Companies that build delivery carts, inspection robots and outdoor research vehicles want to work on their own sensors, boxes and arms, not on running gear. They need a bare four-wheel unmanned ground vehicle chassis that obeys electrical commands, by cable or by remote control, and has a flat deck for their equipment. It works at walking to jogging pace on paved paths, yards and ramps, in rain and over uneven paving, among people.

A bystander must be able to stop it by hand. A touch at either end must stop it too. If the supply or the controller fails, it must brake by itself and stay put, yet a technician must be able to release it for towing. It is a middle-priced product: cost matters, but so do a long life and easy repair.

Payloads already exist. They fasten with M6 screws in two rows 500 mm apart, twelve to a row at 70 mm pitch with 60 mm across the middle. A smaller base uses four M6 screws, 254 x 190 mm, in the rear half. Payloads take 12 V, 48 V and CAN, and their plugs must not be interchangeable.

| Target | Value |
|---|---|
| Yearly volume | 200 |
| Payload | 200 kg, centred on the deck |
| Own mass | at most 120 kg |
| Length, width | at most 1250 mm, 720 mm driving straight (800 mm gates) |
| Deck height | at most 460 mm |
| Supply, rated drive power | 48 V, 900 W |
| Top speed | at least 2.5 m/s |
| Slope with full payload, forwards | 4° sustained, 12° for one minute |
| Parked with full payload, supply off | holds on 15° |
| Stop from top speed, full payload | within 2 m |
| Turning radius over the outermost corner | at most 1.8 m |
| Ground clearance, standing with full payload | at least 70 mm |
| Range on level paving, full payload | at least 25 km |
| Protection | IP35 |

**Design reasoning**

I start with the loads. I allow 98 kg for the chassis, so with 200 kg on deck it weighs 298 kg, or 2920 N: 731 N on each wheel. In a hard turn or against a kerb I take a side force of 0.7 × 731 = 512 N at the tyre. For bumps I double the payload.

**Driving and turning on 900 W**

Skid steering is the simplest layout: four driven wheels and no steering gear. With a 500 mm wheelbase and a 556 mm track, turning on the spot must overcome about 0.7 × 2920 N × 0.25 m = 511 N m. That is 920 N of thrust a side, or 80 N m at every wheel. It would overload a modest motor at each turn and scrub the tyres. A single motor with a geared rear axle would put shafts through the space where I want the electrics. So I use two 450 W hub motors at the rear and steer the front.

Each motor gives 28 N m rated and 90 N m peak. Rolling resistance is about 58 N. A 4° slope takes (204 + 58) N × 0.175 m = 46 N m against 56 N m rated; 12° takes 116 N m against 180 N m peak. At 152 rpm the 350 mm tyres give 2.8 m/s.

For steering, one rack ties both wheels together; a servo at each wheel would need two drives that could disagree. Turning a laden wheel at a standstill takes about 0.7 × 731 N × 65 mm = 33 N m. The knuckle arm's lever shrinks from 78 mm to 47 mm at full inner lock, so the rack needs about 1100 N there. I size it for 1300 N. On the pinion's 13.5 mm pitch radius that is 17.6 N m, within the gear motor's 20 N m. The pinion is held in two 6804 bearings, and a sprung bronze yoke stops the rack from rolling.

The rack moves 35 mm each way and gives 30° on the inner wheel and 25° on the outer. That is only partly true Ackermann geometry, so the tyres scrub a little at full lock.

**Four wheels on uneven paving**

A rigid frame would leave one wheel hanging on uneven ground, so all four wheels are sprung. The front has equal wishbones; the rear has trailing arms, which leave the middle free. All four corners share one bought damper: 150 mm long, 22 mm stroke, 70 N/mm. It gives about 25 mm at the wheel. At its stop a rear wheel carries about 1340 N, against roughly 620 N of laden sprung weight.

A rear wheel stands 94 mm outboard of its arm, so weight and side force twist the arm with 731 N × 94 mm + 512 N × 175 mm = 158 N m. In the 12 mm S355 plate that makes about 90 MPa of shear near the pivot. The side force also bends the plate there, with 512 N × 170 mm = 87 N m or about 80 MPa. Together that is about 180 MPa against 355, and about 300 with the payload doubled. The pivot is wide, with a 72 mm fork, to take the same moment.

Wishbones, uprights and knuckles are milled from aluminium, because 400 to 800 a year don't pay for forging dies. The uprights are 7075. The knuckles are 6061, which bears the spindle's press fit outdoors without stress corrosion.

**Brakes that need no current**

Holding 15° with the motors would take 757 N × 0.175 m = 132 N m, far over their rating, and would fail with the supply. Instead a coil spring applies hydraulic discs on all four wheels, and a ball screw actuator holds it back through a clutch that needs current. Held off, the spring pushes about 680 N; the actuator gives 750 N. That is only a tenth more, so the spring's drawing must limit its load at 56 mm. Halfway along the 20 mm stroke about 520 N remains. On the 15.87 mm master cylinder that makes about 25 bar, and with 30 mm caliper pistons about 85 N m a wheel, or 1940 N at the ground.

The stop button's contact feeds both that clutch and the contactor's coil, in series with a switch held on by a watchdog. Button, stalled controller and lost supply all end in the same safe state. The watchdog doesn't notice a lost command, so the control board also brakes when the commands it is obeying, by radio or by cable, are missing for 0.2 s, which is 0.56 m at top speed. The receiver is set to report a lost link, not to repeat the last command. A rubber safety edge on each bumper signals the control board. It is only 13 mm thick and a stop takes at least 0.6 m, so whoever is touched is still pushed: stopping short of people is missed. For that each end also needs an outdoor scanner that sees them far enough ahead. That raises the price, and the scanners' range and view, their room behind the edges' faces and their current must still be worked out. A nut on the actuator's tail winds the brakes off for towing. But the steering motor's own brake still holds the wheels' angle, so towing is missed until that brake gets a hand release.

**A frame under the payload's own holes**

I run two top rails exactly under the two payload rows and two cross bearers under the smaller pattern. Payload screws then pull into steel tube, and the 1.5 mm deck is only a cover. Rear wheel loads enter at the bearers and front ones at the bulkheads, so a rail's longest free span is 297 mm, from the front bearer to the rear bulkhead. With half the payload at 2 g in the middle of that span, the moment is 1962 N × 297 mm / 4 = 146 N m. In 25 x 25 x 2 mm tube, cut by a 9 mm rivet nut hole, that is about 158 MPa against 235. A 20 mm tube would reach about 295 MPa and yield.

At 200 a year, sawn tube and laser-cut plate welded in a jig need no costly tools. The bulkhead box and the pivot forks are welded and reamed in line first, before they go into the frame. The deck's hole pattern is drilled through one template after welding. Deck and skirts are laser cut and bent. Laser cutting leaves edges that can cut a hand, so all sheet edges within reach are rounded to 0.5 mm and checked by hand before painting. The end panels bow and have deep slots, which sheet steel can't follow without press tools, so they are vacuum formed from ABS on one-sided moulds, with drafted walls.

**Keeping water off the electrics**

The space under the deck is open to the wheel arches. I could seal every plug, but a closed box is easier to service: a steel tray with welded end walls, and a gasketed hood that slides on from the rear. Battery, fuses, contactor and controllers lie inside, with the control board on a shelf. Leads are pressed into slit rubber seals, so no plug has to be cut off to pass a wall. Each hub motor's lead hangs slack from its hollow axle to a socket in the tray. The rear brake hoses run in clips, and all four have slack at the wheel. The three payload sockets are keyed differently.

Motors, wheels, dampers, calipers, master cylinder, actuator and battery are bought.

**Putting it together**

The steering gear is built on the bench and bolted to the bulkhead. Front corners follow, then the brake unit, tray, electrics and hood, rear arms with their motors, bumpers and panels. The belly pan, skirts and deck close it. Eight screws lift the deck off again, once any payload is removed. To draw the hood off, the rear panel must come off too.

**Check against the targets**

- Payload 200 kg, centred: met against yield in the rails and arms worked above. Long life isn't shown: the front corners and the fatigue of the welds must still be worked out.
- Own mass: met, 98 kg against 120.
- Length, width, deck height: met, 1106, 638 and 408 mm against 1250, 720 and 460; the deck's screw heads add 1.6 mm. At full lock the front tyres stand out to about 750 mm across, still inside the gates.
- 48 V, 900 W: met, two 450 W motors on a 48 V battery.
- Top speed: met, 2.8 m/s against 2.5.
- Slopes: 4° met on torque, with the controllers' heat in the closed tray to be tested; 12° met on torque, with the motors' heat over one minute to be tested.
- Holding on 15°: met when the brakes close, 1940 N against 757 N. Staying put isn't shown: the spring has 10 mm of stroke left to make up for fluid that cools or seeps past a seal. A long park must be tested, and a mechanical lock added if the pressure falls.
- Stop by hand: met only from behind, by the one button on the rear panel. The front needs a second.
- Stopping: to be tested. All four brakes give about 0.6 m. A tall load unloads the rear wheels, and the front brakes alone need about 1.2 m, plus the time to close. Such a load can also tip it forwards, and so can a low one: the front wheels stand only 245 mm ahead of the deck's middle, so when it brakes at 0.7 of the weight, the common centre of gravity need only lie above 245 mm / 0.7 = 350 mm. In a hard bend a low load can tip it sideways too: at a side force of 0.7 of the weight, the common centre of gravity need only lie above 278 mm / 0.7 = 397 mm, which is below the deck. The control board therefore caps speed by steering angle and steering angle by speed, so that the side force stays under 0.2 of the weight: about 1.4 m/s at full lock, and bends of at least 4 m radius at 2.8 m/s. On level ground that lifts the sideways limit to 278 mm / 0.2 = 1390 mm. A safe load height under braking is missed: brake force and the highest load centre must still be worked out for both payload patterns.
- Turning radius: met, about 1.59 m at the skirt's front corner against 1.8.
- Clearance: met if the tyres squash less than 11 mm under load, which must be measured. The pan's screw heads stand at 93 mm unladen, and the springs sink at most 12 mm, which leaves 81 mm before the tyres squash.
- Range: to be tested. 960 Wh at about 23 Wh/km gives some 40 km, less what the controls draw.
- IP35: to be tested. The doubtful places are the screw holes in the tray's floor and the seals' slits. The motors, brake actuator, pressure sensors, safety edges, switches and sockets sit outside the tray, where spray reaches them, so they are bought to IP65 or IP67, the switches and sockets sealed behind the panel too. IP67 vouches for immersion, not for jets, so the pressure and angle sensors and the hub motors' sockets and plugs must be tested with a jet as well.
- Payload patterns and supplies: met, with M6 rivet nuts at the brief's spacings and sockets for 12 V, 48 V and CAN.
- Volume: the processes suit 200 a year; price not costed.

Some weak spots stay open. A 50 mm kerb needs a run-up: laden, the front wheels need about 1430 N of push and the motors give 1030 N. Reversing up a steep ramp unloads the driven wheels. The buyer must be asked whether the sites call for either; if so, the front wheels need motors too. A full 200 kg on the small rear pattern would put about 1030 N of sprung weight on each rear wheel, whose damper would then bottom at 1.3 g, so that base is for lighter loads, whose limit must be worked out and marked on the deck. The radio receiver sits inside a steel box, which shields it, so it needs an aerial outside, and its reach must be measured.

The model that follows has no scanners yet. They, the brake force and the highest load centre hold up its release. So do the second stop button, the steering brake's hand release and the aerial, all still to be drawn, and the control board's software, whose speed and steering caps and 0.2 s limit must be written and tested.

design.py (build123d, millimetres) builds the pieces and their assembly, and ends with product, the parts list, where each made piece names the folder of its shop programs. Its other words: bodies: what moves as one, the first standing still; joins: how the copies of a body hold; joints: a tree, each at 0 in the pose drawn; stops: copies that meet at the end of a range; loops: pins that close a linkage; couples: gears, screws, belts and cables; rolls: how it runs on the floor; springs: their two ends; cables: drawn only; order: each copy with the way it comes from, and how far; show: about six seconds of the product at work; along: threaded on before the wire is fixed; bends: pressed aside as the other moves; carries: the load of its use; yearly: how many are made in a year; spec: the ratings, loads, sizes and flows of such a product; drives: what moves each axis; tools: tool points with their payload. Part 1 of 4:

FILE: design.py
"""Four-wheel drive-by-wire outdoor chassis: two rear hub motors, Ackermann steering by an electric rack, four sprung wheels and hydraulic disc brakes.

x is forward, y left, z up; the origin lies on the floor under the middle of the deck.
"""

import math
from collections import defaultdict

from build123d import *


SIDES = {1: "left", -1: "right"}
ENDS = (1, -1)  # front, rear
BOTH = (1, -1)

# ---- Wheels and axles
WHEELBASE, TRACK = 500, 556
REAR_X = -255
FRONT_X = REAR_X + WHEELBASE
WHEEL_Y = TRACK / 2
TYRE_D, TYRE_W = 350, 78
AXLE_Z = TYRE_D / 2
BEAD_R, LIP_R, RIM_HALF, BEAD_Z = 101.5, 109, 29, 26.5  # standard 8 inch bead seat
TREAD_DEPTH, TREAD_PITCHES, SHOULDER_R = 3, 12, 155  # the tread has straight grooves
SIDEWALL_RIBS = ((150, 38.4), (117, 32.4))  # the shoulder's edge and the rim line: radius, and distance from the middle
SPOKES, SPOKE_W, WHEEL_SEAT, WHEEL_FACE = 6, 34, -1, 7
STUD_PCD, STUD_ANGLE, PILOT_D = 100, 25, 50  # standard 4 x 100 wheel face

# ---- Shell
SKIN, SKIN_R = 1.5, 1.5
DECK_Z, DECK_X, DECK_Y, DECK_BEVEL, DECK_LIP = 408, 472, 319, 17, 9
PAYLOAD_Y, PAYLOAD_PITCH, PAYLOAD_FIRST, PAYLOAD_HOLE = 250, 70, 30, 7
PAYLOAD_X = [e * (PAYLOAD_FIRST + PAYLOAD_PITCH * k) for e in ENDS for k in range(6)]
INNER_X, INNER_Y = (-344, -90), (-100, 90)
DECK_SCREW_Y = (-220, -90, 90, 220)
PORT_X, PORT_D = 398, 45
SKIRT_Y, SKIRT_RETURN = 317, 19
SKIRT_TOP, SKIRT_KNEE, SKIRT_FOOT = (470, 389), (498, 358), (493, 222)
FOOT_BEVEL, FOOT_ANGLE, MID_FOOT_Z = 24, 25, 214
ARCH_Z, ARCH_R, LINER_W = 368, 90, 14.5
LINER_NECK, LINER_RELIEF = 4, 104  # over the tyre the return is cut back for full bump
COVERED_HOLE = 9  # under a wafer head; it takes up the welded frame's tolerance
REAR_ARCH = [(-433, SKIRT_FOOT[1]), (-368, ARCH_Z, ARCH_R), (-132, ARCH_Z, ARCH_R), (-22, MID_FOOT_Z)]
FRONT_ARCH = [(28, MID_FOOT_Z), (117, ARCH_Z, ARCH_R), (364, ARCH_Z, ARCH_R), (439, SKIRT_FOOT[1])]
SKIRT_SCREWS = [(-465, 238), (0, 229), (465, 238)]
BOW_R, BROW_X = 2200, 495

# ---- End panels, sized from their back rim outward
PANEL_X, PANEL_HALF, PANEL_WALL, PANEL_DRAFT = 471, 294, 2, 3  # drafted walls and slots
PANEL_TOP, PANEL_BROW, PANEL_KNEE, PANEL_FOOT = 388.5, (25, 387), (51, 356), (47, 182)
CHIN_HALF, CHIN_OUT, CHIN_Z = 208, 56, (162, 178)
SLOT_Z, SLOT_PITCH, SLOT_H, SLOT_HALF, SLOT_FLOOR, SLOT_DRAFT, SLOT_R = 221, 38, 19, 271, 24, 7, 3
BAY_HALF, BAY_FLOOR = 138, SLOT_FLOOR
BAY_Z = SLOT_Z + 2.5 * SLOT_PITCH
SOCKET_Y, SOCKET_CUT = {"CAN": 86, "12 V": 62, "48 V": 38}, (14, 19)
SOCKET_MOUTH = (7, 14, 8)
SOCKET_KEYS = {"CAN": [(0, 1)], "12 V": [(1, 0)], "48 V": [(-1, 0.6), (-1, -0.6)]}  # ribs round each mouth, so that no plug fits another's socket
BUTTON_Y, BUTTON_D = 13, 16
GAUGE_Y, GAUGE_CUT = -29, (40, 19)
INLET_Y, INLET_CUT, INLET_SCREWS = -82, (27, 20), 40
STOP_D, STOP_DOWN = 22, 0.52  # standard 22 mm panel hole; its place down the top band
BOSS_Z, BOSS_D = (SLOT_Z, SLOT_Z + 3 * SLOT_PITCH), 15
BOSS_L = PANEL_X + SLOT_FLOOR - PANEL_WALL - 470

# ---- Bumpers
BAR_X, BAR_Z, BAR_W, BAR_H, BAR_WALL, BAR_R = 534, 163.5, 12, 25, 2, 3
BAR_STRAIGHT, BAR_BEND_R, BAR_ANGLE, BAR_TAIL = 195, 100, 25, 55
EDGE_OUT, EDGE_H, CAP_L = 13, 23, 20
EDGE_LEAD_Z, EDGE_LEAD_HOLE, EDGE_LEAD_D = -7, 5, 3
BRACKET_Y, BRACKET_W, BRACKET_T, BRACKET_SCREWS = 105, 54, 5, 30

# ---- Frame
TUBE, TUBE_WALL, TUBE_R = 25, 2, 3
RIVET_HOLE, RIVET_HEAD, POST_HOLE, POST_ACCESS = 9, 1.5, 5.5, 10
LEAD_IN, SLEEVE_EDGE = 0.4, 0.3
FRAME_TOP = DECK_Z - SKIN - RIVET_HEAD
FRAME_X, FRAME_Y = 470, 295
END_X = FRAME_X - TUBE / 2
FLOOR_Z = 125  # top of the lower rails
RAIL_Y, NOSE_Y, POST_Y, LOW_END_HALF = 100, 35, 160, 200
MID_X, OUTRIGGER_END = -50, 255
PLATE, SIDE_T = 4, 2
PIVOT_GAP, WELD_PLAY = 72, 0.3  # between two welded lugs, and the play to each
RIB_Y, RIB_H = 40, 125
POST_FRONT, WEB_X, WEB_H = -27, -43, 150
SILL_X, SILL_Y = (-60, 41), 230
SIDE_ARCH_Z, SIDE_FOOT_Z = 382, 173
PAN, PAN_RAIL_X, PAN_NOSE_X = (930, 225, 2), (-440, -140, 160), (245, 440)
STANDOFF_D = 16
STANDOFF_L = SKIRT_Y - SKIN - FRAME_Y - SIDE_T

# ---- Suspension
PIN_D, BUSH_D, BUSH_FLANGE, END_PLAY = 10, 12, 1, 0.1
PIVOT_L = PIVOT_GAP - 2 * (BUSH_FLANGE + WELD_PLAY)
WISH_Y, WISH_L, WISH_DZ, WISH_T, FORK_W = 70, 110, 58, 20, 50
UPRIGHT_T, EAR_T, EAR_DZ, EAR_R = 20, 12, 86, 11
KINGPIN_Y, KINGPIN_L, KINGPIN_SEAT = 215, 30, 8
KNUCKLE_X, KNUCKLE_Y, KNUCKLE_Z, WING_T = 16, 14, 30, 10
JAW_IN = KNUCKLE_Z + BUSH_FLANGE + END_PLAY
JAW_OUT = KNUCKLE_Z - KINGPIN_SEAT + KINGPIN_L - END_PLAY
DAMPER_L, DAMPER_STROKE, EYE_W, CLEVIS_W, CLEVIS_GAP = 150, 22, 23, 20, 13  # unladen, its preloaded spring holds it at full length
SPRING_Z, SPRING_D, SPRING_WIRE = (24, 128), 44, 7
DAMPER_MOUTH, BUFFER_Z, BUFFER = 68, 38, (15, 26, 12)  # the rubber buffer takes the last 4 of the stroke
FRONT_LEAN, REAR_LEAN = math.radians(35), math.radians(23)
FRONT_EAR = (WISH_Y + WISH_L, AXLE_Z + EAR_DZ)
FRONT_EYE = (FRONT_EAR[0] - DAMPER_L * math.sin(FRONT_LEAN), FRONT_EAR[1] + DAMPER_L * math.cos(FRONT_LEAN))
HANGER_T, HANGER_DROP = 3, 24
REAR_EYE = (INNER_X[0], FRAME_TOP - TUBE - HANGER_DROP)
REAR_EAR = (REAR_EYE[0] + DAMPER_L * math.sin(REAR_LEAN), REAR_EYE[1] - DAMPER_L * math.cos(REAR_LEAN))
ARM_X, ARM_Y, ARM_T, ARM_TUBE_D = -70, 184, 12, 25
AXLE_D, AXLE_FLATS = 20, 16

# ---- Front hubs and brakes
SPINDLE_D, SPACER_L, SPACER_D = 17, 20, 24
HUB_BEARING = (SPINDLE_D, 40, 12)  # standard 6203
HUB_SEAT = HUB_BEARING[1] - 0.015  # N7: the outer rings turn under load
HUB_L = 2 * HUB_BEARING[2] + SPACER_L
HUB_Y = KINGPIN_Y + KNUCKLE_Y + SPACER_L
HUB_FLANGE_R, HUB_FLANGE_T, HUB_BODY_R = 61, 10, 35
HUB_FACE = WHEEL_Y + WHEEL_SEAT - HUB_Y
DISC_D, DISC_T, DISC_BORE, DISC_PCD, DISC_ANGLE = 140, 3.5, 45, 58, STUD_ANGLE + 45
CALIPER_R, CALIPER_SCREWS, DISC_OFF = 62, 36, SPACER_L
UNION = (72, 7, 35)  # the mouth of a caliper's hose union: ahead of the axle, off the mounting face, above the axle
NIPPLE, PAD_GAP = (61, 13), 0.4
BRAKE_X, BRAKE_Z, BRAKE_STROKE, BRAKE_PLATE = 360, 25, 20, (80, 256, 5)
BRAKE_FLOOR = FLOOR_Z + TUBE + BRAKE_PLATE[2]
ACTUATOR_Y, MASTER_Y, ACTUATOR_FEET, MASTER_FEET = -67, 22, (-38, -10), (32, 92)
FOOT_SPAN, FOOT_T, MASTER_BORE, RESERVOIR_TOP = 62, 6, 15.87, 120  # standard 5/8 inch bore
GEARBOX, ACTUATOR_OUT, ACTUATOR_TAIL, ROD_THREAD = (44, 48, 66), 51, 80, 14  # the gearbox: across, along and above the rod
BRAKE_SPRING = {"wire": 4.5, "outer": 38, "active_coils": 7, "free_length": 99, "fitted_length": 56}
SEAT_D, SEAT_SPIGOT, SEAT_T, SEAT_HOLE = 40, 28.6, 5, 8.4

# ---- Steering gear
MODULE, TEETH, BACKLASH = 1.5, 18, 0.06
PITCH_R = MODULE * TEETH / 2
RACK_X, RACK_Z, RACK_D, RACK_HALF, RACK_TRAVEL, RACK_GAPS = 169, 181, 20, 114, 35, 19
RACK_PITCH_LINE = RACK_D / 2 - MODULE
PINION_X = RACK_X - RACK_PITCH_LINE - PITCH_R
TIE_Y, TONGUE_T, TONGUE_L, BALL_SPACER, BALL_HOLE = 105, 8, 22, 5, 8.4
STEER_ARM, STEER_ARM_T, STOP_ANGLE = (-78, -18), 12, 32  # the knuckle meets the upright just past full lock
HOUSING_BACK, HOUSING_HALF, HOUSING_Z = 32, 35, (-22, 32)
HOUSING_FRONT = FRONT_X - PIVOT_GAP / 2 - PLATE - PINION_X
HOUSING_SCREWS = [(y, z) for y in (-25, 25) for z in (-13, 23)]
PINION_BEARING = (20, 32, 7)  # standard 6804
PINION_SEAT = PINION_BEARING[1] - 0.02  # N7
SPIGOT, PINION_FACE, SHAFT_D, KEY, KEYWAY, KEYWAY_W, RACK_PLAY = 3, 18, 12, 4, 7.8, 4.05, 0.04
PINION_Z = (HOUSING_Z[0] + SPIGOT, HOUSING_Z[1] - SPIGOT)
MOTOR_SCREWS, SENSOR_SCREWS = 49.5, 46
GUIDE_D, GUIDE_L, GUIDE_COLLAR = 25, 16, (32, 8)
CLIP_Y, CLIP_GROOVE = HOUSING_HALF + GUIDE_COLLAR[1] + RACK_TRAVEL, (19, 1.3)
BOOT_END = RACK_HALF - TONGUE_L - 1
RACK_FLAT, FLAT_L = 8, 90  # on the rack's back, for the yoke
YOKE_BORE, YOKE_L, YOKE_POCKET, YOKE_PLAY, YOKE_KEY_HOLE = 18.5, 16, (10, 12), 0.1, 14
YOKE_THREAD, YOKE_PLUG_L = (20, 1.5, 14.5), 10  # diameter, pitch, depth
YOKE_SPRING = {"wire": 1.6, "outer": 9.6, "active_coils": 3, "free_length": 14.5, "fitted_length": YOKE_POCKET[1] + YOKE_PLAY}
MAGNET, HOLDER_D, HOLDER_L, HOLDER_STEM = (6, 2.5), 16, 8, 6
STEERING_MOTOR_L = 175

# ---- Tray and electrics
TRAY_X, TRAY_HALF, TRAY_H, TRAY_T = (-440, 108), 112, 170, 2
TRAY_Z = FLOOR_Z + RIVET_HEAD
STRAP_X, STRAP_W = (-18, 50), 30
TRAY_SCREW_X = (-400, -205, *STRAP_X)
BATTERY_X, BATTERY = sum(STRAP_X) / 2, (180, 164, 150)
STRAP_GROOVE, PAD_T, PAD_SQUEEZED = 2, 5, 3.5
SHELF_X, SHELF_Z, SHELF_LIP, SHELF_SCREW_X = (-420, -195), 240, 22, (-395, -220)
OUTLET_X, OUTLET_Z, OUTLET_D, OUTLET_NECK, OUTLET_BACK, OUTLET_NUT = -408, 215, 16, 8, 14, 5  # the hub motors' sockets
PLUG_D, PLUG_L, PLUG_THREAD = 15, 32, (12, 8)  # the plug passes the axle's nut and the arm's flats
CLINCH_HOLE, TAB_T = 5.4, 3
BOARD, BOARD_HOLES, BOARD_UP, BOARD_AT = (120, 84, 1.6), (110, 74), 8, (-338, 40)
HOOD_Z, HOOD_HEM, HOOD_OVER, HOOD_SCREW_X, HOOD_SCREW_Z = 338, 276, 7, (-385, 85), 286
GASKET_T, GASKET_SQUEEZED, GASKET_W = 1.5, 1.2, 25
NOTCH_HALF, NOTCH_Z, SEAL_T, SEAL_SQUEEZE, SEAL_SLIT = 102, 308, 4, 0.5, 0.5
HOOD_HALF, TRAY_TOP = TRAY_HALF + GASKET_SQUEEZED, TRAY_Z + TRAY_H
# The leads that pass each end wall, level with the connector bay: their place and diameter
FRONT_ENTRIES = {"angle": (85, 3), "front pressure": (73, 3), "rear pressure": (61, 3), "front edge": (49, 3), "brake": (-49, 5), "steering": (-80, 6)}
REAR_ENTRIES = {"rear edge": (96, 3), "CAN": (SOCKET_Y["CAN"], 3), "12 V": (SOCKET_Y["12 V"], 4), "48 V": (SOCKET_Y["48 V"], 5), "button 0": (BUTTON_Y + 3, 2), "button 1": (BUTTON_Y - 3, 2),
                "stop 0": (-4, 3), "stop 1": (4, 3), "gauge": (GAUGE_Y, 3), "inlet": (INLET_Y, 5)}
# Bought units: their middle, and the distance between their two screws along x
FLOOR_UNITS = {"left controller": ((-305, 45), 142), "right controller": ((-305, -45), 142), "contactor": ((-145, 58), 52), "fuse block": ((-145, -30), 52)}
SOCKET, CASE_END = (16, 16, 8), 10  # the keyed sockets on a unit's lid, and their distance from its end
BATTERY_SOCKETS = {"main": (-44, 26), "signal": (BUTTON_Y, 16)}  # y, width
WAYS, WAY_PITCH, WAY_ROW, FUSE_BLOCK, STUD_H = 6, 14, 15, (40, 96, 24), 6
CONTACTOR_H, CONTACTOR_STUDS = 55, 20
BOARD_PORTS, PORT_PITCH, PORT_IN = {-1: ("supply", "stop", "brake", "coil", "drives", "receiver"), 1: ("rear edge", "payload", "angle", "front pressure", "rear pressure", "front edge")}, 16, 10
PEGGED_PORTS, PEG_D, PEG_AHEAD = ("stop", "coil"), 3, 4.32  # the peg of a standard Micro-Fit 3.0 header, ahead of its pins
PORT_Z = BOARD_UP - SKIN + BOARD[2] + 3  # above the shelf
PORT_LEADS = {"supply": [(0, 4)], "brake": [(0, 5)], "stop": [(-2.5, 3), (2.5, 3)]}  # place and diameter; the others are one cable of 3
LOW_LANE, MIDDLE_LANE, UPPER_LANE, HIGH_LANE, TOP_LANE, LANE_STEP = 212, 298, 313, 324, 332, 7  # the heights at which the harness runs
RISER_Y, WALL_LANE, WINDOW_LANE, WELL_X = 103, 93, 45, -185
HOSE_LANE, HOSE_Y, HOSE_Z, HOSE_D = 275, TRAY_HALF + 7, 260, 5  # through the bulkheads, and along the tray
CLIP_X, CLIP_T = (-128, 15), 4
CLIP_WAYS = [(HOSE_LANE, HOSE_D), (MIDDLE_LANE - LANE_STEP, 3), (MIDDLE_LANE, 5), (MIDDLE_LANE + LANE_STEP, 3), (UPPER_LANE, 6)]  # height, diameter
CONTROLLER, DRIVER, CONVERTER, CONTROL_CONVERTER, RECEIVER = (128, 80, 44), (80, 72, 34), (80, 74, 32), (32, 58, 24), (32, 26, 15)
# Each unit's sockets: at which end, and how far to the left
CONTROLLER_PORTS = {"power": (1, 0), "motor": (-1, 0), "bus in": (1, -26), "bus out": (1, 26)}
DRIVER_PORTS = {"power": (1, 18), "motor": (1, -18), "bus in": (-1, 18), "bus out": (-1, -18)}
CONVERTER_PORTS = {"in": (1, 0), "payload": (-1, 18)}
CONTROL_CONVERTER_PORTS = {"in": (0, -18), "board": (0, 18)}
SHELF_UNITS = {"converter": ((-363, -63), 92), "steering driver": ((-252, -63), 92), "control converter": ((-226, 66), 44), "receiver": ((-226, 8), 44)}

# ---- Blind tapped holes: the thread, its depth, the tap drill and its depth
BOSS_THREAD, STANDOFF_THREAD, DISC_THREAD = (5, 17, 4.2, 20), (6, 10.5, 5, 14), (6, 11, 5, 15)
MOTOR_THREAD, SENSOR_THREAD, FOOT_THREAD = (5, 12, 4.2, 15.5), (4, 11, 3.3, 14), (6, 14, 5, 18)
KINGPIN_THREAD = KINGPIN_SEAT + 15

UP, DOWN, AHEAD, BACK, LEFT, RIGHT = (0, 0, 1), (0, 0, -1), (1, 0, 0), (-1, 0, 0), (0, 1, 0), (0, -1, 0)
ON_BASE = (Align.CENTER, Align.CENTER, Align.MIN)
HANGING = (Align.CENTER, Align.CENTER, Align.MAX)


# ---------------------------------------------------------------- Sketch and sheet features


class Outline(BaseSketchObject):
    """A closed outline through corners (x, y), or (x, y, radius) where they are rounded."""

    def __init__(self, corners, mode=Mode.ADD):
        if sum(a[0] * b[1] - a[1] * b[0] for a, b in zip(corners, corners[1:] + corners[:1])) < 0:
            corners = corners[::-1]
        points, turns = [Vector(*c[:2]) for c in corners], []
        for k, here in enumerate(points):
            radius = corners[k][2] if len(corners[k]) > 2 else 0
            back, on = (points[k - 1] - here).normalized(), (points[(k + 1) % len(points)] - here).normalized()
            half = math.radians(back.get_angle(on)) / 2
            run = radius / math.tan(half)
            turns.append([here + back * run, here + (back + on).normalized() * (radius / math.sin(half) - radius), here + on * run] if radius else [here])
        edges = []
        for turn, following in zip(turns, turns[1:] + turns[:1]):
            if len(turn) == 3:
                edges.append(Edge.make_three_point_arc(*turn))
            if (following[0] - turn[-1]).length > 1e-6:
                edges.append(Edge.make_line(turn[-1], following[0]))
        super().__init__(Face(Wire(edges)), mode=mode)


def shifted(path, by):
    """The corners of an open path moved sideways to its right, their radii kept concentric."""
    points, out = [Vector(*c[:2]) for c in path], []
    ways = [(b - a).normalized() for a, b in zip(points, points[1:])]
    for corner, here, before, after in zip(path, points, ways[:1] + ways, ways + ways[-1:]):
        there = here + (before + after).cross(Vector(UP)) * (by / (1 + before.dot(after)))
        radius = corner[2] + by * math.copysign(1, before.cross(after).Z) if len(corner) > 2 else 0
        out.append((there.X, there.Y, max(radius, 0)))
    return out


def section(path, thickness):
    """The corners of bent sheet that lies to the right of path."""
    return list(path) + shifted(path, thickness)[::-1]


def flange(a, b, angle, shape, relief=0):
    """A flange bent down from the edge a to b of a sheet under z = 0 that lies to its left; shape runs (along the edge, out from the bend). The bend stops short of both corners by relief."""
    a, b = Vector(*a), Vector(*b)
    along = (b - a).normalized()
    out = along.cross(Vector(UP))
    hinge = Axis(a - Vector(0, 0, SKIN + SKIN_R), along)
    down = Vector(0, 0, -SKIN)
    start, end = a + along * relief, b - along * relief
    bend = Solid.revolve(Face(Wire.make_polygon([start, end, end + down, start + down])), angle, hinge)
    flat = Solid.extrude(Face(Wire.make_polygon([a + along * u + out * v for u, v in shape])), down)
    return [bend, flat.rotate(hinge, angle)]


def spot(at, z=UP, x=None):
    """A place: the piece's origin at at, its z axis along z and its x axis along x."""
    return Location(Plane(at, x_dir=x or (AHEAD if abs(Vector(z).X) < 0.9 else LEFT), z_dir=z))


def round_about(count, radius, start=0):
    return [(radius * math.cos(a), radius * math.sin(a)) for a in (math.radians(start + 360 * k / count) for k in range(count))]


def blind_hole(d, depth, core, drilled):
    """The half section of a tapped hole under z = 0, with the drill's point below its thread."""
    return [(0, 0), (d / 2, 0), (d / 2, -depth), (core / 2, -depth), (core / 2, -drilled), (0, -drilled - 0.3 * core)]


def turned(profile):
    """A solid of revolution about z through corners (radius, z)."""
    with BuildPart(mode=Mode.PRIVATE) as piece:
        with BuildSketch(Plane.XZ):
            Outline(profile)
        revolve(axis=Axis.Z)
    return piece.part


# ---------------------------------------------------------------- Shell


def make_deck():
    bend = SKIN + SKIN_R
    flat, half = DECK_Y - DECK_BEVEL, DECK_X - bend
    side = [(flat, 0, bend), (DECK_Y, -DECK_BEVEL, bend), (DECK_Y, -DECK_BEVEL - DECK_LIP)]
    root, drop = flat - 2, DECK_BEVEL - bend
    with BuildPart() as deck:
        with BuildSketch(Plane.YZ):
            Outline(section([(-c[0], *c[1:]) for c in side[::-1]] + side, SKIN))
        extrude(amount=half, both=True)
        for e in ENDS:
            add(flange((e * half, -e * root), (e * half, e * root), 90, [(0, 0), (2 * root, 0), (2 * root + drop + 2, drop), (-drop - 2, drop)]))
        with Locations([(x, s * PAYLOAD_Y) for x in PAYLOAD_X for s in SIDES] + [(x, y) for x in INNER_X for y in INNER_Y]):
            Hole(PAYLOAD_HOLE / 2)  # standard M6 payload holes, coarse series
        with Locations([(e * END_X, y) for e in ENDS for y in DECK_SCREW_Y]):
            Hole(COVERED_HOLE / 2)
        with Locations([(e * PORT_X, 0) for e in ENDS]):
            Hole(PORT_D / 2)
    return deck.part


def make_brow():
    back = DECK_X - SKIN
    with BuildPart() as brow:
        with BuildSketch():
            with Locations((BROW_X - back - BOW_R, 0)):
                Circle(BOW_R)
            Rectangle(100, 2 * PANEL_HALF, align=(Align.MIN, Align.CENTER), mode=Mode.INTERSECT)
        extrude(amount=SKIN)
    return brow.part


def make_right_skirt():
    mirrored = lambda p: (-p[0], p[1])
    band, side = math.dist(SKIRT_TOP, SKIRT_KNEE), math.dist(SKIRT_KNEE, SKIRT_FOOT)
    leg = SKIRT_RETURN - SKIN - SKIN_R
    with BuildPart() as skirt:
        with BuildSketch():
            Outline([mirrored(SKIRT_FOOT), *REAR_ARCH, *FRONT_ARCH, SKIRT_FOOT, SKIRT_KNEE, SKIRT_TOP, mirrored(SKIRT_TOP), mirrored(SKIRT_KNEE)])
            with Locations(SKIRT_SCREWS):
                Circle(COVERED_HOLE / 2, mode=Mode.SUBTRACT)
        extrude(amount=-SKIN)
        for a, b in ((SKIRT_KNEE, SKIRT_TOP), (mirrored(SKIRT_TOP), mirrored(SKIRT_KNEE))):
            add(flange(a, b, 90, [(0, 0), (band, 0), (band, leg), (0, leg)], SKIN))
        add(flange(SKIRT_FOOT, SKIRT_KNEE, 90, [(0, 0), (side, 0), (side, leg), (-22, leg), (-22, 8)], SKIN))
        add(flange(mirrored(SKIRT_KNEE), mirrored(SKIRT_FOOT), 90, [(0, 0), (side, 0), (side + 22, 8), (side + 22, leg), (0, leg)], SKIN))
        for a, b, start, end in ((mirrored(SKIRT_FOOT), REAR_ARCH[0], 0, 7), (REAR_ARCH[-1], FRONT_ARCH[0], 14, 0), (FRONT_ARCH[-1], SKIRT_FOOT, 8, 0)):
            foot = b[0] - a[0]
            add(flange(a, b, FOOT_ANGLE, [(SKIN, 0), (foot - SKIN, 0), (foot - SKIN - end, FOOT_BEVEL), (SKIN + start, FOOT_BEVEL)], SKIN))
    return skirt.part


def make_left_skirt():
    with BuildPart() as skirt:
        add(mirror(make_right_skirt(), Plane.YZ, mode=Mode.PRIVATE))
    return skirt.part


def arch_liner(arch, axle, side):
    """The return behind an arch's edge; it starts just above the bevels of the feet."""
    ends = [Vector(*a) + (Vector(*b[:2]) - Vector(*a)).normalized() * 2 for a, b in ((arch[0], arch[1]), (arch[3], arch[2]))]
    with BuildPart() as liner:
        with BuildSketch():
            Outline(section([(ends[1].X, ends[1].Y), arch[2], arch[1], (ends[0].X, ends[0].Y)], SKIN))
        extrude(amount=LINER_W)
        with BuildSketch(Plane.XZ.offset(-ARCH_Z)):
            with Locations((axle, LINER_W / 2 + side * (LINER_NECK + LINER_W / 2))):
                RectangleRounded(LINER_RELIEF, 2 * LINER_W, 3)
        extrude(amount=2 * SKIN, both=True, mode=Mode.SUBTRACT)
    return liner.part


def make_left_rear_liner():
    return arch_liner(REAR_ARCH, REAR_X, 1)


def make_right_rear_liner():
    return arch_liner(REAR_ARCH, REAR_X, -1)


def make_left_front_liner():
    return arch_liner(FRONT_ARCH, FRONT_X, 1)


def make_right_front_liner():
    return arch_liner(FRONT_ARCH, FRONT_X, -1)


# ---------------------------------------------------------------- End panels and bumpers


def bowed(profile, half, corner, inset):
    """A body bowed about an upright axis, between drafted side walls with rounded corners; profile runs (out, height) from top to bottom."""
    back, lean = -30, math.tan(math.radians(PANEL_DRAFT))
    path = shifted(profile, inset)
    with BuildPart(mode=Mode.PRIVATE) as body:
        with BuildSketch(Plane.XZ, mode=Mode.PRIVATE) as cut:
            Outline([(back, path[0][1]), *path, (back, path[-1][1])])
        axis = Axis((PANEL_KNEE[0] - BOW_R, 0, 0), UP)
        revolve(cut.sketch.rotate(axis, -10), axis, 20)
        with BuildSketch(Plane.XY):
            Outline([(x, s * (half - inset - lean * x)) for x, s in ((-10, -1), (70, -1), (70, 1), (-10, 1))])
        extrude(amount=DECK_Z, mode=Mode.INTERSECT)
        sides = [f for f in body.faces().filter_by(GeomType.PLANE) if abs(f.normal_at().Y) > 0.9]
        fillet([e for f in sides for e in f.edges() if e.center().X > -9.9], corner - inset)
    return body.part


def recess(pockets, inset):
    """Drafted pockets (height of the middle, half width, height) in the panel's face, joined into one with rounded corners."""
    grow, floor = inset * (1 - math.tan(math.radians(SLOT_DRAFT))), SLOT_FLOOR - inset
    with BuildPart(mode=Mode.PRIVATE) as pocket:
        for z, half, height in pockets:
            with BuildSketch(Plane.YZ.offset(floor)):
                with Locations((0, z)):
                    Rectangle(2 * (half + grow), height + 2 * grow)
            extrude(amount=35, taper=-SLOT_DRAFT)
        upright = lambda edge: floor + 1 < edge.center().X < floor + 30
        if len(pockets) > 1:
            fillet(pocket.edges().filter_by(lambda edge: upright(edge) and abs(edge.center().Y) < BAY_HALF + 10), 5 - inset)
        ends = pocket.edges().filter_by(lambda edge: upright(edge) and abs(edge.center().Y) > SLOT_HALF)
        fillet(ends + pocket.edges().group_by(Axis.X)[0], SLOT_R + inset)
    return pocket.part


def panel_body(inset, bay):
    """The panel as a solid block; with its wall as inset, the room inside it."""
    lean = math.tan(math.radians(PANEL_DRAFT))
    face = [(-12, PANEL_TOP + 12 * lean), (*PANEL_BROW, 6), (*PANEL_KNEE, 10), (*PANEL_FOOT, 8), (-12, PANEL_FOOT[1] - 59 * lean)]
    chin = [(-12, CHIN_Z[1] + 14), (CHIN_OUT - 16, CHIN_Z[1] + 11), (CHIN_OUT, CHIN_Z[1], 6), (CHIN_OUT, CHIN_Z[0] + 68 * lean, 6), (-12, CHIN_Z[0])]
    slots = [[(SLOT_Z + k * SLOT_PITCH, SLOT_HALF, SLOT_H)] for k in range(4)]
    if bay:
        slots[2:] = [slots[2] + slots[3] + [(BAY_Z, BAY_HALF, SLOT_PITCH)]]
    with BuildPart(mode=Mode.PRIVATE) as body:
        add(bowed(face, PANEL_HALF, 5, inset))
        for pockets in slots:
            add(recess(pockets, inset), mode=Mode.SUBTRACT)
        slatted = max(body.faces().filter_by(GeomType.CONE), key=lambda f: len(f.inner_wires()))
        fillet([edge for mouth in slatted.inner_wires() for edge in mouth.edges()], SLOT_R - inset)
        add(bowed(chin, CHIN_HALF, 5, inset))
    return body.part


def panel_shell(bay):
    with BuildPart(mode=Mode.PRIVATE) as shell:
        add(panel_body(0, bay))
        add(panel_body(PANEL_WALL, bay), mode=Mode.SUBTRACT)
        split(bisect_by=Plane.YZ)
    return shell.part


def stop_place():
    """The stop button's seat on the top band, in the panel's frame."""
    brow, knee = Vector(PANEL_BROW[0], 0, PANEL_BROW[1]), Vector(PANEL_KNEE[0], 0, PANEL_KNEE[1])
    down = (knee - brow).normalized()
    return spot(brow + (knee - brow) * STOP_DOWN, down.cross(Vector(LEFT)), LEFT)


def make_front_panel():
    with BuildPart() as panel:
        add(panel_shell(bay=False))
    return panel.part


def make_rear_panel():
    with BuildPart() as panel:
        add(panel_shell(bay=True))
        with BuildSketch(Plane.YZ.offset(BAY_FLOOR)):
            for y, cut in [(y, SOCKET_CUT) for y in SOCKET_Y.values()] + [(GAUGE_Y, GAUGE_CUT), (INLET_Y, INLET_CUT)]:
                with Locations((-y, BAY_Z)):
                    RectangleRounded(*cut, 2.5)
            with Locations((-BUTTON_Y, BAY_Z)):
                Circle(BUTTON_D / 2 + 0.1)
            with Locations([(s * INLET_SCREWS / 2 - INLET_Y, BAY_Z) for s in BOTH]):
                Circle(1.7)
        extrude(amount=PANEL_WALL + 1, both=True, mode=Mode.SUBTRACT)
        with Locations(stop_place()):
            Hole(STOP_D / 2 + 0.25, 6)
    return panel.part


def make_panel_boss():
    with BuildPart() as boss:
        Cylinder(BOSS_D / 2, BOSS_L, align=HANGING)
        chamfer(boss.edges().group_by(Axis.Z)[-1], 0.5)
        add(turned(blind_hole(*BOSS_THREAD)), mode=Mode.SUBTRACT)
    return boss.part


def bar_path():
    """The bumper's centre line, from its right end to its left."""
    corner = BAR_STRAIGHT + BAR_BEND_R * math.tan(math.radians(BAR_ANGLE / 2))
    tail = BAR_TAIL + corner - BAR_STRAIGHT
    x, y = -tail * math.sin(math.radians(BAR_ANGLE)), corner + tail * math.cos(math.radians(BAR_ANGLE))
    with BuildLine(mode=Mode.PRIVATE) as path:
        FilletPolyline((x, -y), (0, -corner), (0, corner), (x, y), radius=BAR_BEND_R)
    return path.wire()


def bar_end(side):
    """The end of the bumper: z out of the tube, x away from the robot."""
    a = math.radians(BAR_ANGLE)
    tip = max((v for v in bar_path().vertices()), key=lambda v: side * v.Y)
    return Plane(tuple(tip), x_dir=(math.cos(a), side * math.sin(a), 0), z_dir=(-math.sin(a), side * math.cos(a), 0))


def make_bumper_bar():
    with BuildPart() as bar:
        with BuildSketch(bar_end(-1)):
            RectangleRounded(BAR_W, BAR_H, BAR_R)
            RectangleRounded(BAR_W - 2 * BAR_WALL, BAR_H - 2 * BAR_WALL, BAR_R - BAR_WALL, mode=Mode.SUBTRACT)
        sweep(path=bar_path())
        with Locations(spot((0, 0, EDGE_LEAD_Z), AHEAD)):
            Hole(EDGE_LEAD_HOLE / 2, BAR_W)
    return bar.part


def edge_section(grow):
    back, front, half = BAR_W / 2, BAR_W / 2 + EDGE_OUT + grow, EDGE_H / 2 + grow
    return [(back - grow, -half), (front, -half, 8 + grow), (front, half, 8 + grow), (back - grow, half)]


def make_safety_edge():
    with BuildPart() as edge:
        with BuildSketch(bar_end(-1)):
            Outline(edge_section(0))
            Outline(edge_section(-3), mode=Mode.SUBTRACT)  # the chamber of the contact strip
        sweep(path=bar_path())
    return edge.part


def make_bumper_cap():
    room = lambda grow: [(x, s * (BAR_H / 2 + grow), r + grow) for x, s, r in ((-BAR_W / 2 - grow, -1, BAR_R), (BAR_W / 2 + EDGE_OUT + grow, -1, 8), (BAR_W / 2 + EDGE_OUT + grow, 1, 8), (-BAR_W / 2 - grow, 1, BAR_R))]
    with BuildPart() as cap:
        with BuildSketch(Plane.XY.offset(2)):
            Outline(room(1.5))
        extrude(amount=-CAP_L)
        fillet(cap.edges().group_by(Axis.Z)[-1], 1.2)
        with BuildSketch():
            Outline(room(0.05))
        extrude(amount=-CAP_L, mode=Mode.SUBTRACT)
    return cap.part


def make_bumper_bracket():
    reach = BAR_X - BAR_W / 2 - END_X
    with BuildPart() as bracket:
        with BuildSketch():
            Outline([(-12, -BRACKET_W / 2, 5), (15, -BRACKET_W / 2, 20), (reach, -18), (reach, 18), (15, BRACKET_W / 2, 20), (-12, BRACKET_W / 2, 5)])
            with GridLocations(0, BRACKET_SCREWS, 1, 2):
                Circle(3.5, mode=Mode.SUBTRACT)
        extrude(amount=BRACKET_T)
    return bracket.part


# ---------------------------------------------------------------- Wheels (bought; z is the axle, pointing outward)


def make_tyre():
    crown, half = TYRE_D / 2, TYRE_W / 2
    with BuildPart() as tyre:
        with BuildSketch(Plane.XZ):
            with BuildLine():
                ThreePointArc((SHOULDER_R, half - 1), (crown, 0), (SHOULDER_R, 1 - half))
                for s in BOTH:
                    ThreePointArc((SHOULDER_R, s * (half - 1)), (143, s * half), (LIP_R + 1, s * RIM_HALF))
                    Polyline((LIP_R + 1, s * RIM_HALF), (LIP_R + 0.2, s * BEAD_Z), (BEAD_R, s * BEAD_Z), (BEAD_R, s * 18), (112, s * 21))
                    ThreePointArc((112, s * 21), (138, s * (half - 6.5)), (150, s * (half - 9)))
                ThreePointArc((150, half - 9), (crown - 9, 0), (150, 9 - half))
            make_face()
            with Locations([(r, s * z) for r, z in SIDEWALL_RIBS for s in BOTH]):
                Circle(1.2)
        revolve(axis=Axis.Z)
        with BuildPart(mode=Mode.PRIVATE) as grooves:
            for s in BOTH:
                for turn, a, b in ((0, (-14, 2), (9, 37)), (10, (-11, 9), (9, 37)), (20, (-11, 9), (9, 37)), (20, (33, 11), (16, 34))):
                    angle = turn + (15 if s < 0 else 0)
                    with BuildSketch(Rot(0, 0, angle) * Plane.YZ.offset(SHOULDER_R - 8).location):
                        Outline([(a[0] - 1.5, s * a[1]), (a[0] + 1.5, s * a[1]), (b[0] + 2, s * b[1]), (b[0] - 2, s * b[1])])
                    extrude(amount=32)
            with BuildSketch(Plane.XZ):
                with BuildLine():
                    ThreePointArc((SHOULDER_R - 4, half - 1), (crown - TREAD_DEPTH, 0), (SHOULDER_R - 4, 1 - half))
                    Polyline((SHOULDER_R - 4, half - 1), (BEAD_R, half - 1), (BEAD_R, 1 - half), (SHOULDER_R - 4, 1 - half))
                make_face()
            revolve(axis=Axis.Z.reverse(), mode=Mode.SUBTRACT)
        with PolarLocations(0, TREAD_PITCHES):
            add(grooves.part, mode=Mode.SUBTRACT)
    return tyre.part


def rim_section(wall):
    """The drop-centre rim, from lip to lip on the tyre's side and back on the hub's."""
    tyre_side = [(LIP_R, BEAD_Z), (BEAD_R, BEAD_Z), (BEAD_R, 14), (94, 8), (94, -8), (BEAD_R, -14), (BEAD_R, -BEAD_Z), (LIP_R, -BEAD_Z)]
    hub_side = [(LIP_R, -RIM_HALF, 1), (BEAD_R - wall, -RIM_HALF, 2), (BEAD_R - wall, -15), (94 - wall, -9), (94 - wall, 9), (BEAD_R - wall, 15), (BEAD_R - wall, RIM_HALF, 2), (LIP_R, RIM_HALF, 1)]
    return tyre_side + hub_side


def make_alloy_wheel():
    dish = [(84, WHEEL_FACE, 12), (97, RIM_HALF - 1.5, 5), (104, RIM_HALF - 1.5)]
    tip = SPOKE_W / 2 / math.sin(math.pi / SPOKES)
    spread = math.tan(math.pi / SPOKES)
    with BuildPart() as wheel:
        with BuildSketch(Plane.XZ):
            Outline([(PILOT_D / 2, WHEEL_SEAT), (PILOT_D / 2, WHEEL_FACE), *dish, (104, BEAD_Z), (100, BEAD_Z), (100, 15), (93, 8), (90, WHEEL_SEAT)])
        revolve(axis=Axis.Z)
        with BuildSketch():
            with PolarLocations(0, SPOKES):
                Outline([(tip, 0, 22), (115, -(115 - tip) * spread), (115, (115 - tip) * spread)])
        extrude(amount=40, both=True, mode=Mode.SUBTRACT)
        with BuildPart(mode=Mode.PRIVATE) as groove:
            with BuildSketch(Plane.XZ):
                Outline(section([(42, WHEEL_FACE - 2.5), (85.3, WHEEL_FACE - 2.5, 14), (98.5, RIM_HALF - 3.5), (101, RIM_HALF - 2)][::-1], 9))
            extrude(amount=2.5, both=True)
        add(turned(rim_section(4)))
        with PolarLocations(0, SPOKES, 180 / SPOKES):
            add(groove.part, mode=Mode.SUBTRACT)
            with Locations([(98, s * 10.5, RIM_HALF + 1) for s in BOTH]):
                Cylinder(2.4, 7, align=HANGING, mode=Mode.SUBTRACT)
        with Locations(round_about(4, STUD_PCD / 2, STUD_ANGLE)):
            Hole(5.5, 20)
    return wheel.part


def make_wheel_cap():
    top = DECK_Y - WHEEL_Y - WHEEL_FACE
    with BuildPart() as cap:
        with BuildSketch(Plane.XZ):
            Outline([(26, 0), (32, 0), (31, 14, 1), (28.5, 15), (28, top - 8, 2), (21, top, 1), (0, top), (0, top - 2), (20, top - 2), (26, top - 9)])
        revolve(axis=Axis.Z)
        with PolarLocations(27, 6):
            with Locations(Location((0, 0, top - 2), (0, 49, 0))):
                Box(6, 10, 5, mode=Mode.SUBTRACT)
        with PolarLocations(30.5, 12, 15):
            with Locations((0, 0, 15)):
                Box(3, 4, 3, mode=Mode.SUBTRACT)  # notches round its collar
    return cap.part


def make_wheel_nut():
    with BuildPart() as nut:
        add(turned([(0, 0), (9.5, 0), (10.5, 2), (10.5, 7), (9.5, 9), (0, 9)]))
        with BuildSketch(Plane.XY.offset(9)):
            RegularPolygon(8, 6, major_radius=False)
        extrude(amount=12)
        add(turned([(0, 21), (7.8, 21), (7.8, 25, 3), (0, 25)]))
        Cylinder(5, 18, align=ON_BASE, mode=Mode.SUBTRACT)
    return nut.part


def make_valve_stem():
    """An angled stem: its foot stands on the rim at z = 0, and its nose points along x."""
    with BuildPart() as stem:
        with BuildLine():
            FilletPolyline((0, 0, 0), (0, 0, 19), (17, 0, 19), radius=5)
        with BuildSketch():
            Circle(3.2)
        sweep()
    return stem.part


def make_valve_cap():
    with BuildPart() as cap:
        Cylinder(4.2, 11, align=ON_BASE)
        fillet(cap.edges().group_by(Axis.Z)[-1], 1.5)
    return cap.part


# The hub motor's inside: 27 slots, 30 magnets, a 1 mm gap, a stack of 44
RING_Z, RING_R, COVER_R, COVER_SCREW_R = (-42, 8), 79, 86.5, 83
STACK_Z, STATOR_R, SLOTS, POLES = (-39, 5), (52, 75), 27, 30
MOTOR_DISC_Z = ARM_Y + ARM_T / 2 + DISC_OFF + DISC_T - WHEEL_Y
MOTOR_SHOULDER = ARM_Y + ARM_T / 2 - WHEEL_Y
MOTOR_AXLE_END = MOTOR_SHOULDER - 42
OUTER_BEARING_Z, INNER_BEARING_Z, INNER_BEARING = 8, -52, (25, 47, 12)


def make_motor_rim():
    with BuildPart() as rim:
        add(turned(rim_section(2)))
        add(turned([(RING_R, RING_Z[0]), (87, RING_Z[0]), (87, -8), (93, -7), (93, 7), (87, RING_Z[1]), (RING_R, RING_Z[1])]))  # the back iron
        with PolarLocations(COVER_SCREW_R, 6, 5):
            Hole(2, -RING_Z[0])
    return rim.part


def make_magnet_ring():
    with BuildPart() as ring:
        with BuildSketch(Plane.XY.offset(STACK_Z[0])):
            Circle(RING_R)
            Circle(STATOR_R[1] + 1, mode=Mode.SUBTRACT)
            with PolarLocations(STATOR_R[1] + 1, POLES):
                Rectangle(4, 1.2, mode=Mode.SUBTRACT)
        extrude(amount=STACK_Z[1] - STACK_Z[0])
    return ring.part


def make_motor_outer_cover():
    z = RING_Z[1]
    blade = [(70, 30, 5), (41, 2, 1.5), (44, 22, 10), (56, 36, 10), (53, 53, 6), (28, 77, 45)]  # one fifth of the rib that runs all round
    star = [(*tuple(Vector(x, y).rotate(Axis.Z, 72 * k))[:2], radius) for k in range(5) for x, y, radius in blade]
    with BuildPart() as cover:
        add(turned([(RING_R, z), (COVER_R, z), (COVER_R, z + 5, 1), (80, z + 5), (78, z + 9, 3), (24, z + 9, 3), (23, z + 15, 2), (16, z + 15), (15, z + 18, 1), (0, z + 18),
                    (0, z + 14), (17, z + 14), (17, z + 12), (20, z + 12), (20, z), (24, z), (26, z + 6), (75, z + 6)]))
        with BuildSketch(Plane.XY.offset(z + 7)):
            Outline(star)
            Outline(shifted(star[-1:] + star + star[:1], -4)[1:-1], mode=Mode.SUBTRACT)
        extrude(amount=3.5)
        with PolarLocations(COVER_SCREW_R, 6, 5):
            with Locations((0, 0, z + 5)):
                CounterBoreHole(2.1, 3.3, 2, 6)
    return cover.part


def make_motor_inner_cover():
    z, seat = RING_Z[0], INNER_BEARING_Z
    with BuildPart() as cover:
        add(turned([(RING_R, z), (COVER_R, z), (COVER_R, z - 3), (79, z - 3), (77, z - 7, 2), (HUB_BODY_R, z - 7, 3), (HUB_BODY_R, MOTOR_DISC_Z), (DISC_BORE / 2 - 0.1, MOTOR_DISC_Z),
                    (DISC_BORE / 2 - 0.1, MOTOR_DISC_Z - DISC_T), (20, MOTOR_DISC_Z - DISC_T), (20, seat), (23.5, seat), (23.5, seat + 12), (28, seat + 12), (31, z - 4), (75, z - 4)]))
        with PolarLocations(COVER_SCREW_R, 6, 5):
            Hole(2.1, 10 - z)
        with Locations([(x, y, MOTOR_DISC_Z) for x, y in round_about(4, DISC_PCD / 2, DISC_ANGLE)]):
            Cylinder(3, 13, align=ON_BASE, mode=Mode.SUBTRACT)
    return cover.part


def make_motor_cover_screw():
    with BuildPart() as screw:
        add(turned([(0, -10), (2, -10), (2, 0), (3.2, 0), (3.2, 3, 1), (0, 3)]))
        with BuildSketch(Plane.XY.offset(3)):
            RegularPolygon(1.25, 6, major_radius=False)
        extrude(amount=-1.8, mode=Mode.SUBTRACT)
    return screw.part


def make_motor_axle():
    with BuildPart() as axle:
        add(turned([(0, MOTOR_AXLE_END), (AXLE_D / 2 - 1, MOTOR_AXLE_END), (AXLE_D / 2, MOTOR_AXLE_END + 1), (AXLE_D / 2, MOTOR_SHOULDER), (12.5, MOTOR_SHOULDER), (12.5, INNER_BEARING_Z + 12),
                    (14, INNER_BEARING_Z + 12), (14, 3), (11, 3), (11, OUTER_BEARING_Z), (8.5, OUTER_BEARING_Z), (8.5, OUTER_BEARING_Z + 12), (0, OUTER_BEARING_Z + 12)]))
        with Locations([(0, s * (AXLE_FLATS / 2 + 2), MOTOR_SHOULDER) for s in BOTH]):
            Box(AXLE_D, 4, 50, align=HANGING, mode=Mode.SUBTRACT)
        with Locations((0, 0, -10)):
            Cylinder(4.5, -MOTOR_AXLE_END, align=HANGING, mode=Mode.SUBTRACT)  # the cable's way
        with Locations(spot((0, 0, -13.5), LEFT)):
            Cylinder(4, 15, align=ON_BASE, mode=Mode.SUBTRACT)
    return axle.part


def make_stator_carrier():
    with BuildPart() as carrier:
        add(turned([(14, -9), (47, -9), (47, STACK_Z[0]), (STATOR_R[0], STACK_Z[0]), (STATOR_R[0], STACK_Z[1]), (47, STACK_Z[1]), (47, -3), (20, -3), (20, 3), (14, 3)]))
        with BuildSketch():
            with PolarLocations(0, 6):
                Outline([(23, -7, 2), (42, -18, 2), (46, 0, 20), (42, 18, 2), (23, 7, 2)])
        extrude(amount=-10, mode=Mode.SUBTRACT)
    return carrier.part


def slot_corners():
    return [(58, -3), (72, -4.6), (72, 4.6), (58, 3)]


def make_stator_core():
    with BuildPart() as core:
        with BuildSketch(Plane.XY.offset(STACK_Z[0])):
            Circle(STATOR_R[1])
            Circle(STATOR_R[0], mode=Mode.SUBTRACT)
            with PolarLocations(0, SLOTS):
                Outline(slot_corners(), mode=Mode.SUBTRACT)
            with PolarLocations(STATOR_R[1] - 1, SLOTS):
                Rectangle(5, 2.2, mode=Mode.SUBTRACT)
        extrude(amount=STACK_Z[1] - STACK_Z[0])
    return core.part


def make_stator_winding():
    with BuildPart() as winding:
        for face, s in zip(STACK_Z, (-1, 1)):
            add(turned([(57, face), (73, face), (73, face + 5 * s, 3), (57, face + 5 * s, 3)]))
        with BuildSketch(Plane.XY.offset(STACK_Z[0])):
            with PolarLocations(0, SLOTS):
                Outline(slot_corners())
        extrude(amount=STACK_Z[1] - STACK_Z[0])
    return winding.part


def make_hall_board():
    with BuildPart() as board:
        with BuildSketch():
            SlotArc(CenterArc((0, 0), 65, 72, 36), 13)
        extrude(amount=1.6)
        with PolarLocations(68, 3, 77, 26, endpoint=True):
            Box(3, 4, 3, align=ON_BASE)  # the three Hall sensors
    return board.part


def make_axle_seal():
    with BuildPart() as seal:
        add(turned([(20, 0), (20, 7), (18.5, 7), (18.5, 1.5), (14.5, 1.5), (14.5, 5.5), (12.5, 5), (13, 0)]))
    return seal.part


# ---------------------------------------------------------------- Frame (tubes lie along x, their drilled face up)


def rivet_seats(above, below):
    return [spot((x, 0, k * TUBE / 2), (0, 0, k)) for k, row in zip(BOTH, (above, below)) for x in row]

def frame_tube(length, above=(), below=(), through=()):
    with BuildPart() as tube:
        with BuildSketch(Plane.YZ):
            RectangleRounded(TUBE, TUBE, TUBE_R)
            RectangleRounded(TUBE - 2 * TUBE_WALL, TUBE - 2 * TUBE_WALL, TUBE_R - TUBE_WALL, mode=Mode.SUBTRACT)
        extrude(amount=length / 2, both=True)
        for seat in rivet_seats(above, below):
            with Locations(seat):
                Hole(RIVET_HOLE / 2, 2 * TUBE_WALL)
        for x in through:
            with Locations((x, 0, 0)):
                Hole(POST_HOLE / 2, TUBE)
            with Locations((x, 0, TUBE / 2)):
                Hole(POST_ACCESS / 2, 2 * TUBE_WALL)  # the screw's head passes, and bears on the far wall
    return tube.part


BULKHEAD_X = FRONT_X - PIVOT_GAP / 2 - PLATE  # the back of the rear bulkhead
RAIL_MID, NOSE_MID = (BULKHEAD_X - FRAME_X) / 2, (BULKHEAD_X + FRAME_X) / 2
POST_Z = (FLOOR_Z + TUBE, FRAME_TOP - TUBE)
BRACKET_HOLES = [s * BRACKET_Y + k * BRACKET_SCREWS / 2 for s in SIDES for k in BOTH]
# Each tube: its length, its rivet nuts above and below, and its through holes, from its middle
TUBES = {
    "Top rail": (2 * (FRAME_X - TUBE), PAYLOAD_X, (), ()),
    "Top end tube": (2 * FRAME_Y, DECK_SCREW_Y, (), ()),
    "Deck bearer": (2 * PAYLOAD_Y - TUBE, INNER_Y, (), ()),
    "Side stub": (FRAME_Y - PAYLOAD_Y - TUBE / 2, (), (), ()),
    "Lower rail": (BULKHEAD_X + FRAME_X, [x - RAIL_MID for x in TRAY_SCREW_X], [x - RAIL_MID for x in PAN_RAIL_X], ()),
    "Nose rail": (FRAME_X - BULKHEAD_X, (), [x - NOSE_MID for x in PAN_NOSE_X], ()),
    "Lower end tube": (2 * LOW_END_HALF, BRACKET_HOLES, (), ()),
    "Middle cross tube": (2 * RAIL_Y - TUBE, (), (), ()),
    "Outrigger": (OUTRIGGER_END - RAIL_Y - TUBE / 2, (), (), ()),
    "Brake bearer": (BRAKE_PLATE[0], (), (), ()),
    "End post": (POST_Z[1] - POST_Z[0], (), (), [z - sum(POST_Z) / 2 for z in BOSS_Z]),
}


def make_top_rail():
    return frame_tube(*TUBES["Top rail"])


def make_top_end_tube():
    return frame_tube(*TUBES["Top end tube"])


def make_deck_bearer():
    return frame_tube(*TUBES["Deck bearer"])


def make_side_stub():
    return frame_tube(*TUBES["Side stub"])


def make_lower_rail():
    return frame_tube(*TUBES["Lower rail"])


def make_nose_rail():
    return frame_tube(*TUBES["Nose rail"])


def make_lower_end_tube():
    return frame_tube(*TUBES["Lower end tube"])


def make_middle_cross_tube():
    return frame_tube(*TUBES["Middle cross tube"])


def make_outrigger():
    return frame_tube(*TUBES["Outrigger"])


def make_brake_bearer():
    return frame_tube(*TUBES["Brake bearer"])


def make_end_post():
    return frame_tube(*TUBES["End post"])


def make_side_plate():
    end = lambda e: [(e * 491, SIDE_FOOT_Z, 3), (e * 497, 357), (e * FRAME_X, 386), (e * FRAME_X, FRAME_TOP)]
    rear = [(-443, SIDE_FOOT_Z, 3), (-443, 215), (-372, SIDE_ARCH_Z, 70), (-158, SIDE_ARCH_Z, 50), (SILL_X[0], 240), (SILL_X[0], FLOOR_Z)]
    front = [(SILL_X[1], FLOOR_Z), (SILL_X[1], 222), (128, SIDE_ARCH_Z, 70), (364, SIDE_ARCH_Z, 70), (435, 230), (435, SIDE_FOOT_Z, 3)]
    with BuildPart() as plate:
        with BuildSketch():
            Outline(rear + front + end(1) + end(-1)[::-1])
        extrude(amount=SIDE_T / 2, both=True)
    return plate.part


def make_sill():
    with BuildPart() as sill:
        with BuildSketch():
            Outline([(SILL_X[0], 0), (SILL_X[1], 0), (SILL_X[1], 20, 8), (MID_X + 30, FRAME_Y - SILL_Y, 8), (SILL_X[0], FRAME_Y - SILL_Y)])
        extrude(amount=SIDE_T / 2, both=True)
    return sill.part


PAN_SCREWS = [(x, s * y) for row, y in ((PAN_RAIL_X, RAIL_Y), (PAN_NOSE_X, NOSE_Y)) for x in row for s in SIDES]


def make_belly_pan():
    with BuildPart() as pan:
        with BuildSketch():
            RectangleRounded(*PAN[:2], 10)
            with Locations(PAN_SCREWS):
                Circle(3.5, mode=Mode.SUBTRACT)
            with GridLocations(200, 0, 5, 1):
                SlotOverall(40, 8, rotation=90, mode=Mode.SUBTRACT)  # drains
        extrude(amount=PAN[2])
    return pan.part


def make_skirt_standoff():
    with BuildPart() as standoff:
        Cylinder(STANDOFF_D / 2, STANDOFF_L, align=HANGING)
        chamfer(standoff.edges().group_by(Axis.Z)[-1], 0.5)
        add(turned(blind_hole(*STANDOFF_THREAD)), mode=Mode.SUBTRACT)
    return standoff.part


WISH_PINS = [(s * WISH_Y, AXLE_Z + k * WISH_DZ) for s in SIDES for k in BOTH]
EYE_PINS = [(s * FRONT_EYE[0], FRONT_EYE[1]) for s in SIDES]


def make_bulkhead():
    floor, wing = FLOOR_Z - TUBE, PAYLOAD_Y - TUBE / 2
    notch = [(NOSE_Y - TUBE / 2 - 0.1, floor), (NOSE_Y - TUBE / 2 - 0.1, FLOOR_Z), (NOSE_Y + TUBE / 2 + 0.1, FLOOR_Z), (NOSE_Y + TUBE / 2 + 0.1, floor)]
    half = notch + [(118, floor, 3), (118, 132, 5), (92, 160, 15), (92, 300, 30), (175, FRAME_TOP - 22, 30), (wing, FRAME_TOP - 22), (wing, FRAME_TOP)]
    with BuildPart() as bulkhead:
        with BuildSketch():
            Outline(half + [(-c[0], *c[1:]) for c in half[::-1]])
            Outline([(-55, 258, 12), (55, 258, 12), (55, 318, 20), (88, 368, 8), (-88, 368, 8), (-55, 318, 20)], mode=Mode.SUBTRACT)
            with Locations(WISH_PINS + EYE_PINS):
                Circle(PIN_D / 2, mode=Mode.SUBTRACT)
            with Locations([(y, RACK_Z + z) for y, z in HOUSING_SCREWS]):
                Circle(3.3, mode=Mode.SUBTRACT)
            with Locations((0, RACK_Z)):
                Circle(YOKE_KEY_HOLE / 2, mode=Mode.SUBTRACT)  # a key reaches the yoke's plug
        extrude(amount=PLATE / 2, both=True)
    return bulkhead.part


def make_bulkhead_rib():
    """It boxes the two bulkheads against braking and kerb loads."""
    with BuildPart() as rib:
        with BuildSketch():
            Rectangle(PIVOT_GAP, RIB_H)
            SlotOverall(70, 30, rotation=90, mode=Mode.SUBTRACT)
        extrude(amount=PLATE / 2, both=True)
    return rib.part


def bush_sleeve(outer, bore, length):
    with BuildPart() as sleeve:
        Cylinder(outer / 2, length, align=ON_BASE)
        Hole(bore / 2)
        chamfer(sleeve.edges().filter_by(GeomType.CIRCLE), SLEEVE_EDGE)
    return sleeve.part


DAMPER_SPACER = (20, PIN_D + 0.2, (PIVOT_GAP - EYE_W) / 2 - WELD_PLAY)
BEARING_SPACER = (SPACER_D, SPINDLE_D + 0.5, SPACER_L)
BALL_SEAT = (11.5, BALL_HOLE, BALL_SPACER)


def make_damper_spacer():
    return bush_sleeve(*DAMPER_SPACER)


def make_pivot_post():
    head, top, low, half = INNER_X[1], FRAME_TOP - TUBE, FLOOR_Z - 20, TUBE / 2 + 0.1
    notch = [(MID_X - half, low), (MID_X - half, FLOOR_Z), (MID_X + half, FLOOR_Z), (MID_X + half, low)]
    with BuildPart() as post:
        with BuildSketch():
            Outline([*notch, (POST_FRONT, low, 3), (POST_FRONT, FLOOR_Z + WEB_H + 10, 40), (head + TUBE / 2, top), (head - TUBE / 2, top), (ARM_X - 24, AXLE_Z - 5, 30), (MID_X - 24, low, 3)])
            with Locations((ARM_X, AXLE_Z)):
                Circle(PIN_D / 2, mode=Mode.SUBTRACT)
        extrude(amount=PLATE / 2, both=True)
    return post.part


def make_post_web():
    """It makes a channel of two pivot posts, and leads the rear wheel's side force into the outrigger."""
    with BuildPart() as web:
        with BuildSketch():
            Rectangle(PIVOT_GAP, WEB_H)
        extrude(amount=PLATE / 2, both=True)
    return web.part


HANGER_HALF = 15


def make_damper_hanger():
    with BuildPart() as hanger:
        with BuildSketch(Plane.YZ):
            Outline(section([(-HANGER_HALF, -HANGER_DROP - 12), (-HANGER_HALF, 0, 2 * HANGER_T), (HANGER_HALF, 0, 2 * HANGER_T), (HANGER_HALF, -HANGER_DROP - 12)], HANGER_T))
        extrude(amount=12, both=True)
        with BuildSketch(Plane.XZ):
            Outline([(-12, 1), (-12, -HANGER_DROP - 12, 8), (12, -HANGER_DROP - 12, 8), (12, 1)])
            with Locations((0, -HANGER_DROP)):
                Circle(PIN_D / 2, mode=Mode.SUBTRACT)
        extrude(amount=HANGER_HALF, both=True, mode=Mode.INTERSECT)
    return hanger.part


BRAKE_SCREWS = [(e * FOOT_SPAN / 2, y) for e in BOTH for y in [ACTUATOR_Y + a for a in ACTUATOR_FEET] + [MASTER_Y + m for m in MASTER_FEET]]


def make_brake_plate():
    with BuildPart() as plate:
        with BuildSketch():
            RectangleRounded(*BRAKE_PLATE[:2], 10)
            with Locations(BRAKE_SCREWS):
                Circle(2.5, mode=Mode.SUBTRACT)
        extrude(amount=BRAKE_PLATE[2])
    return plate.part
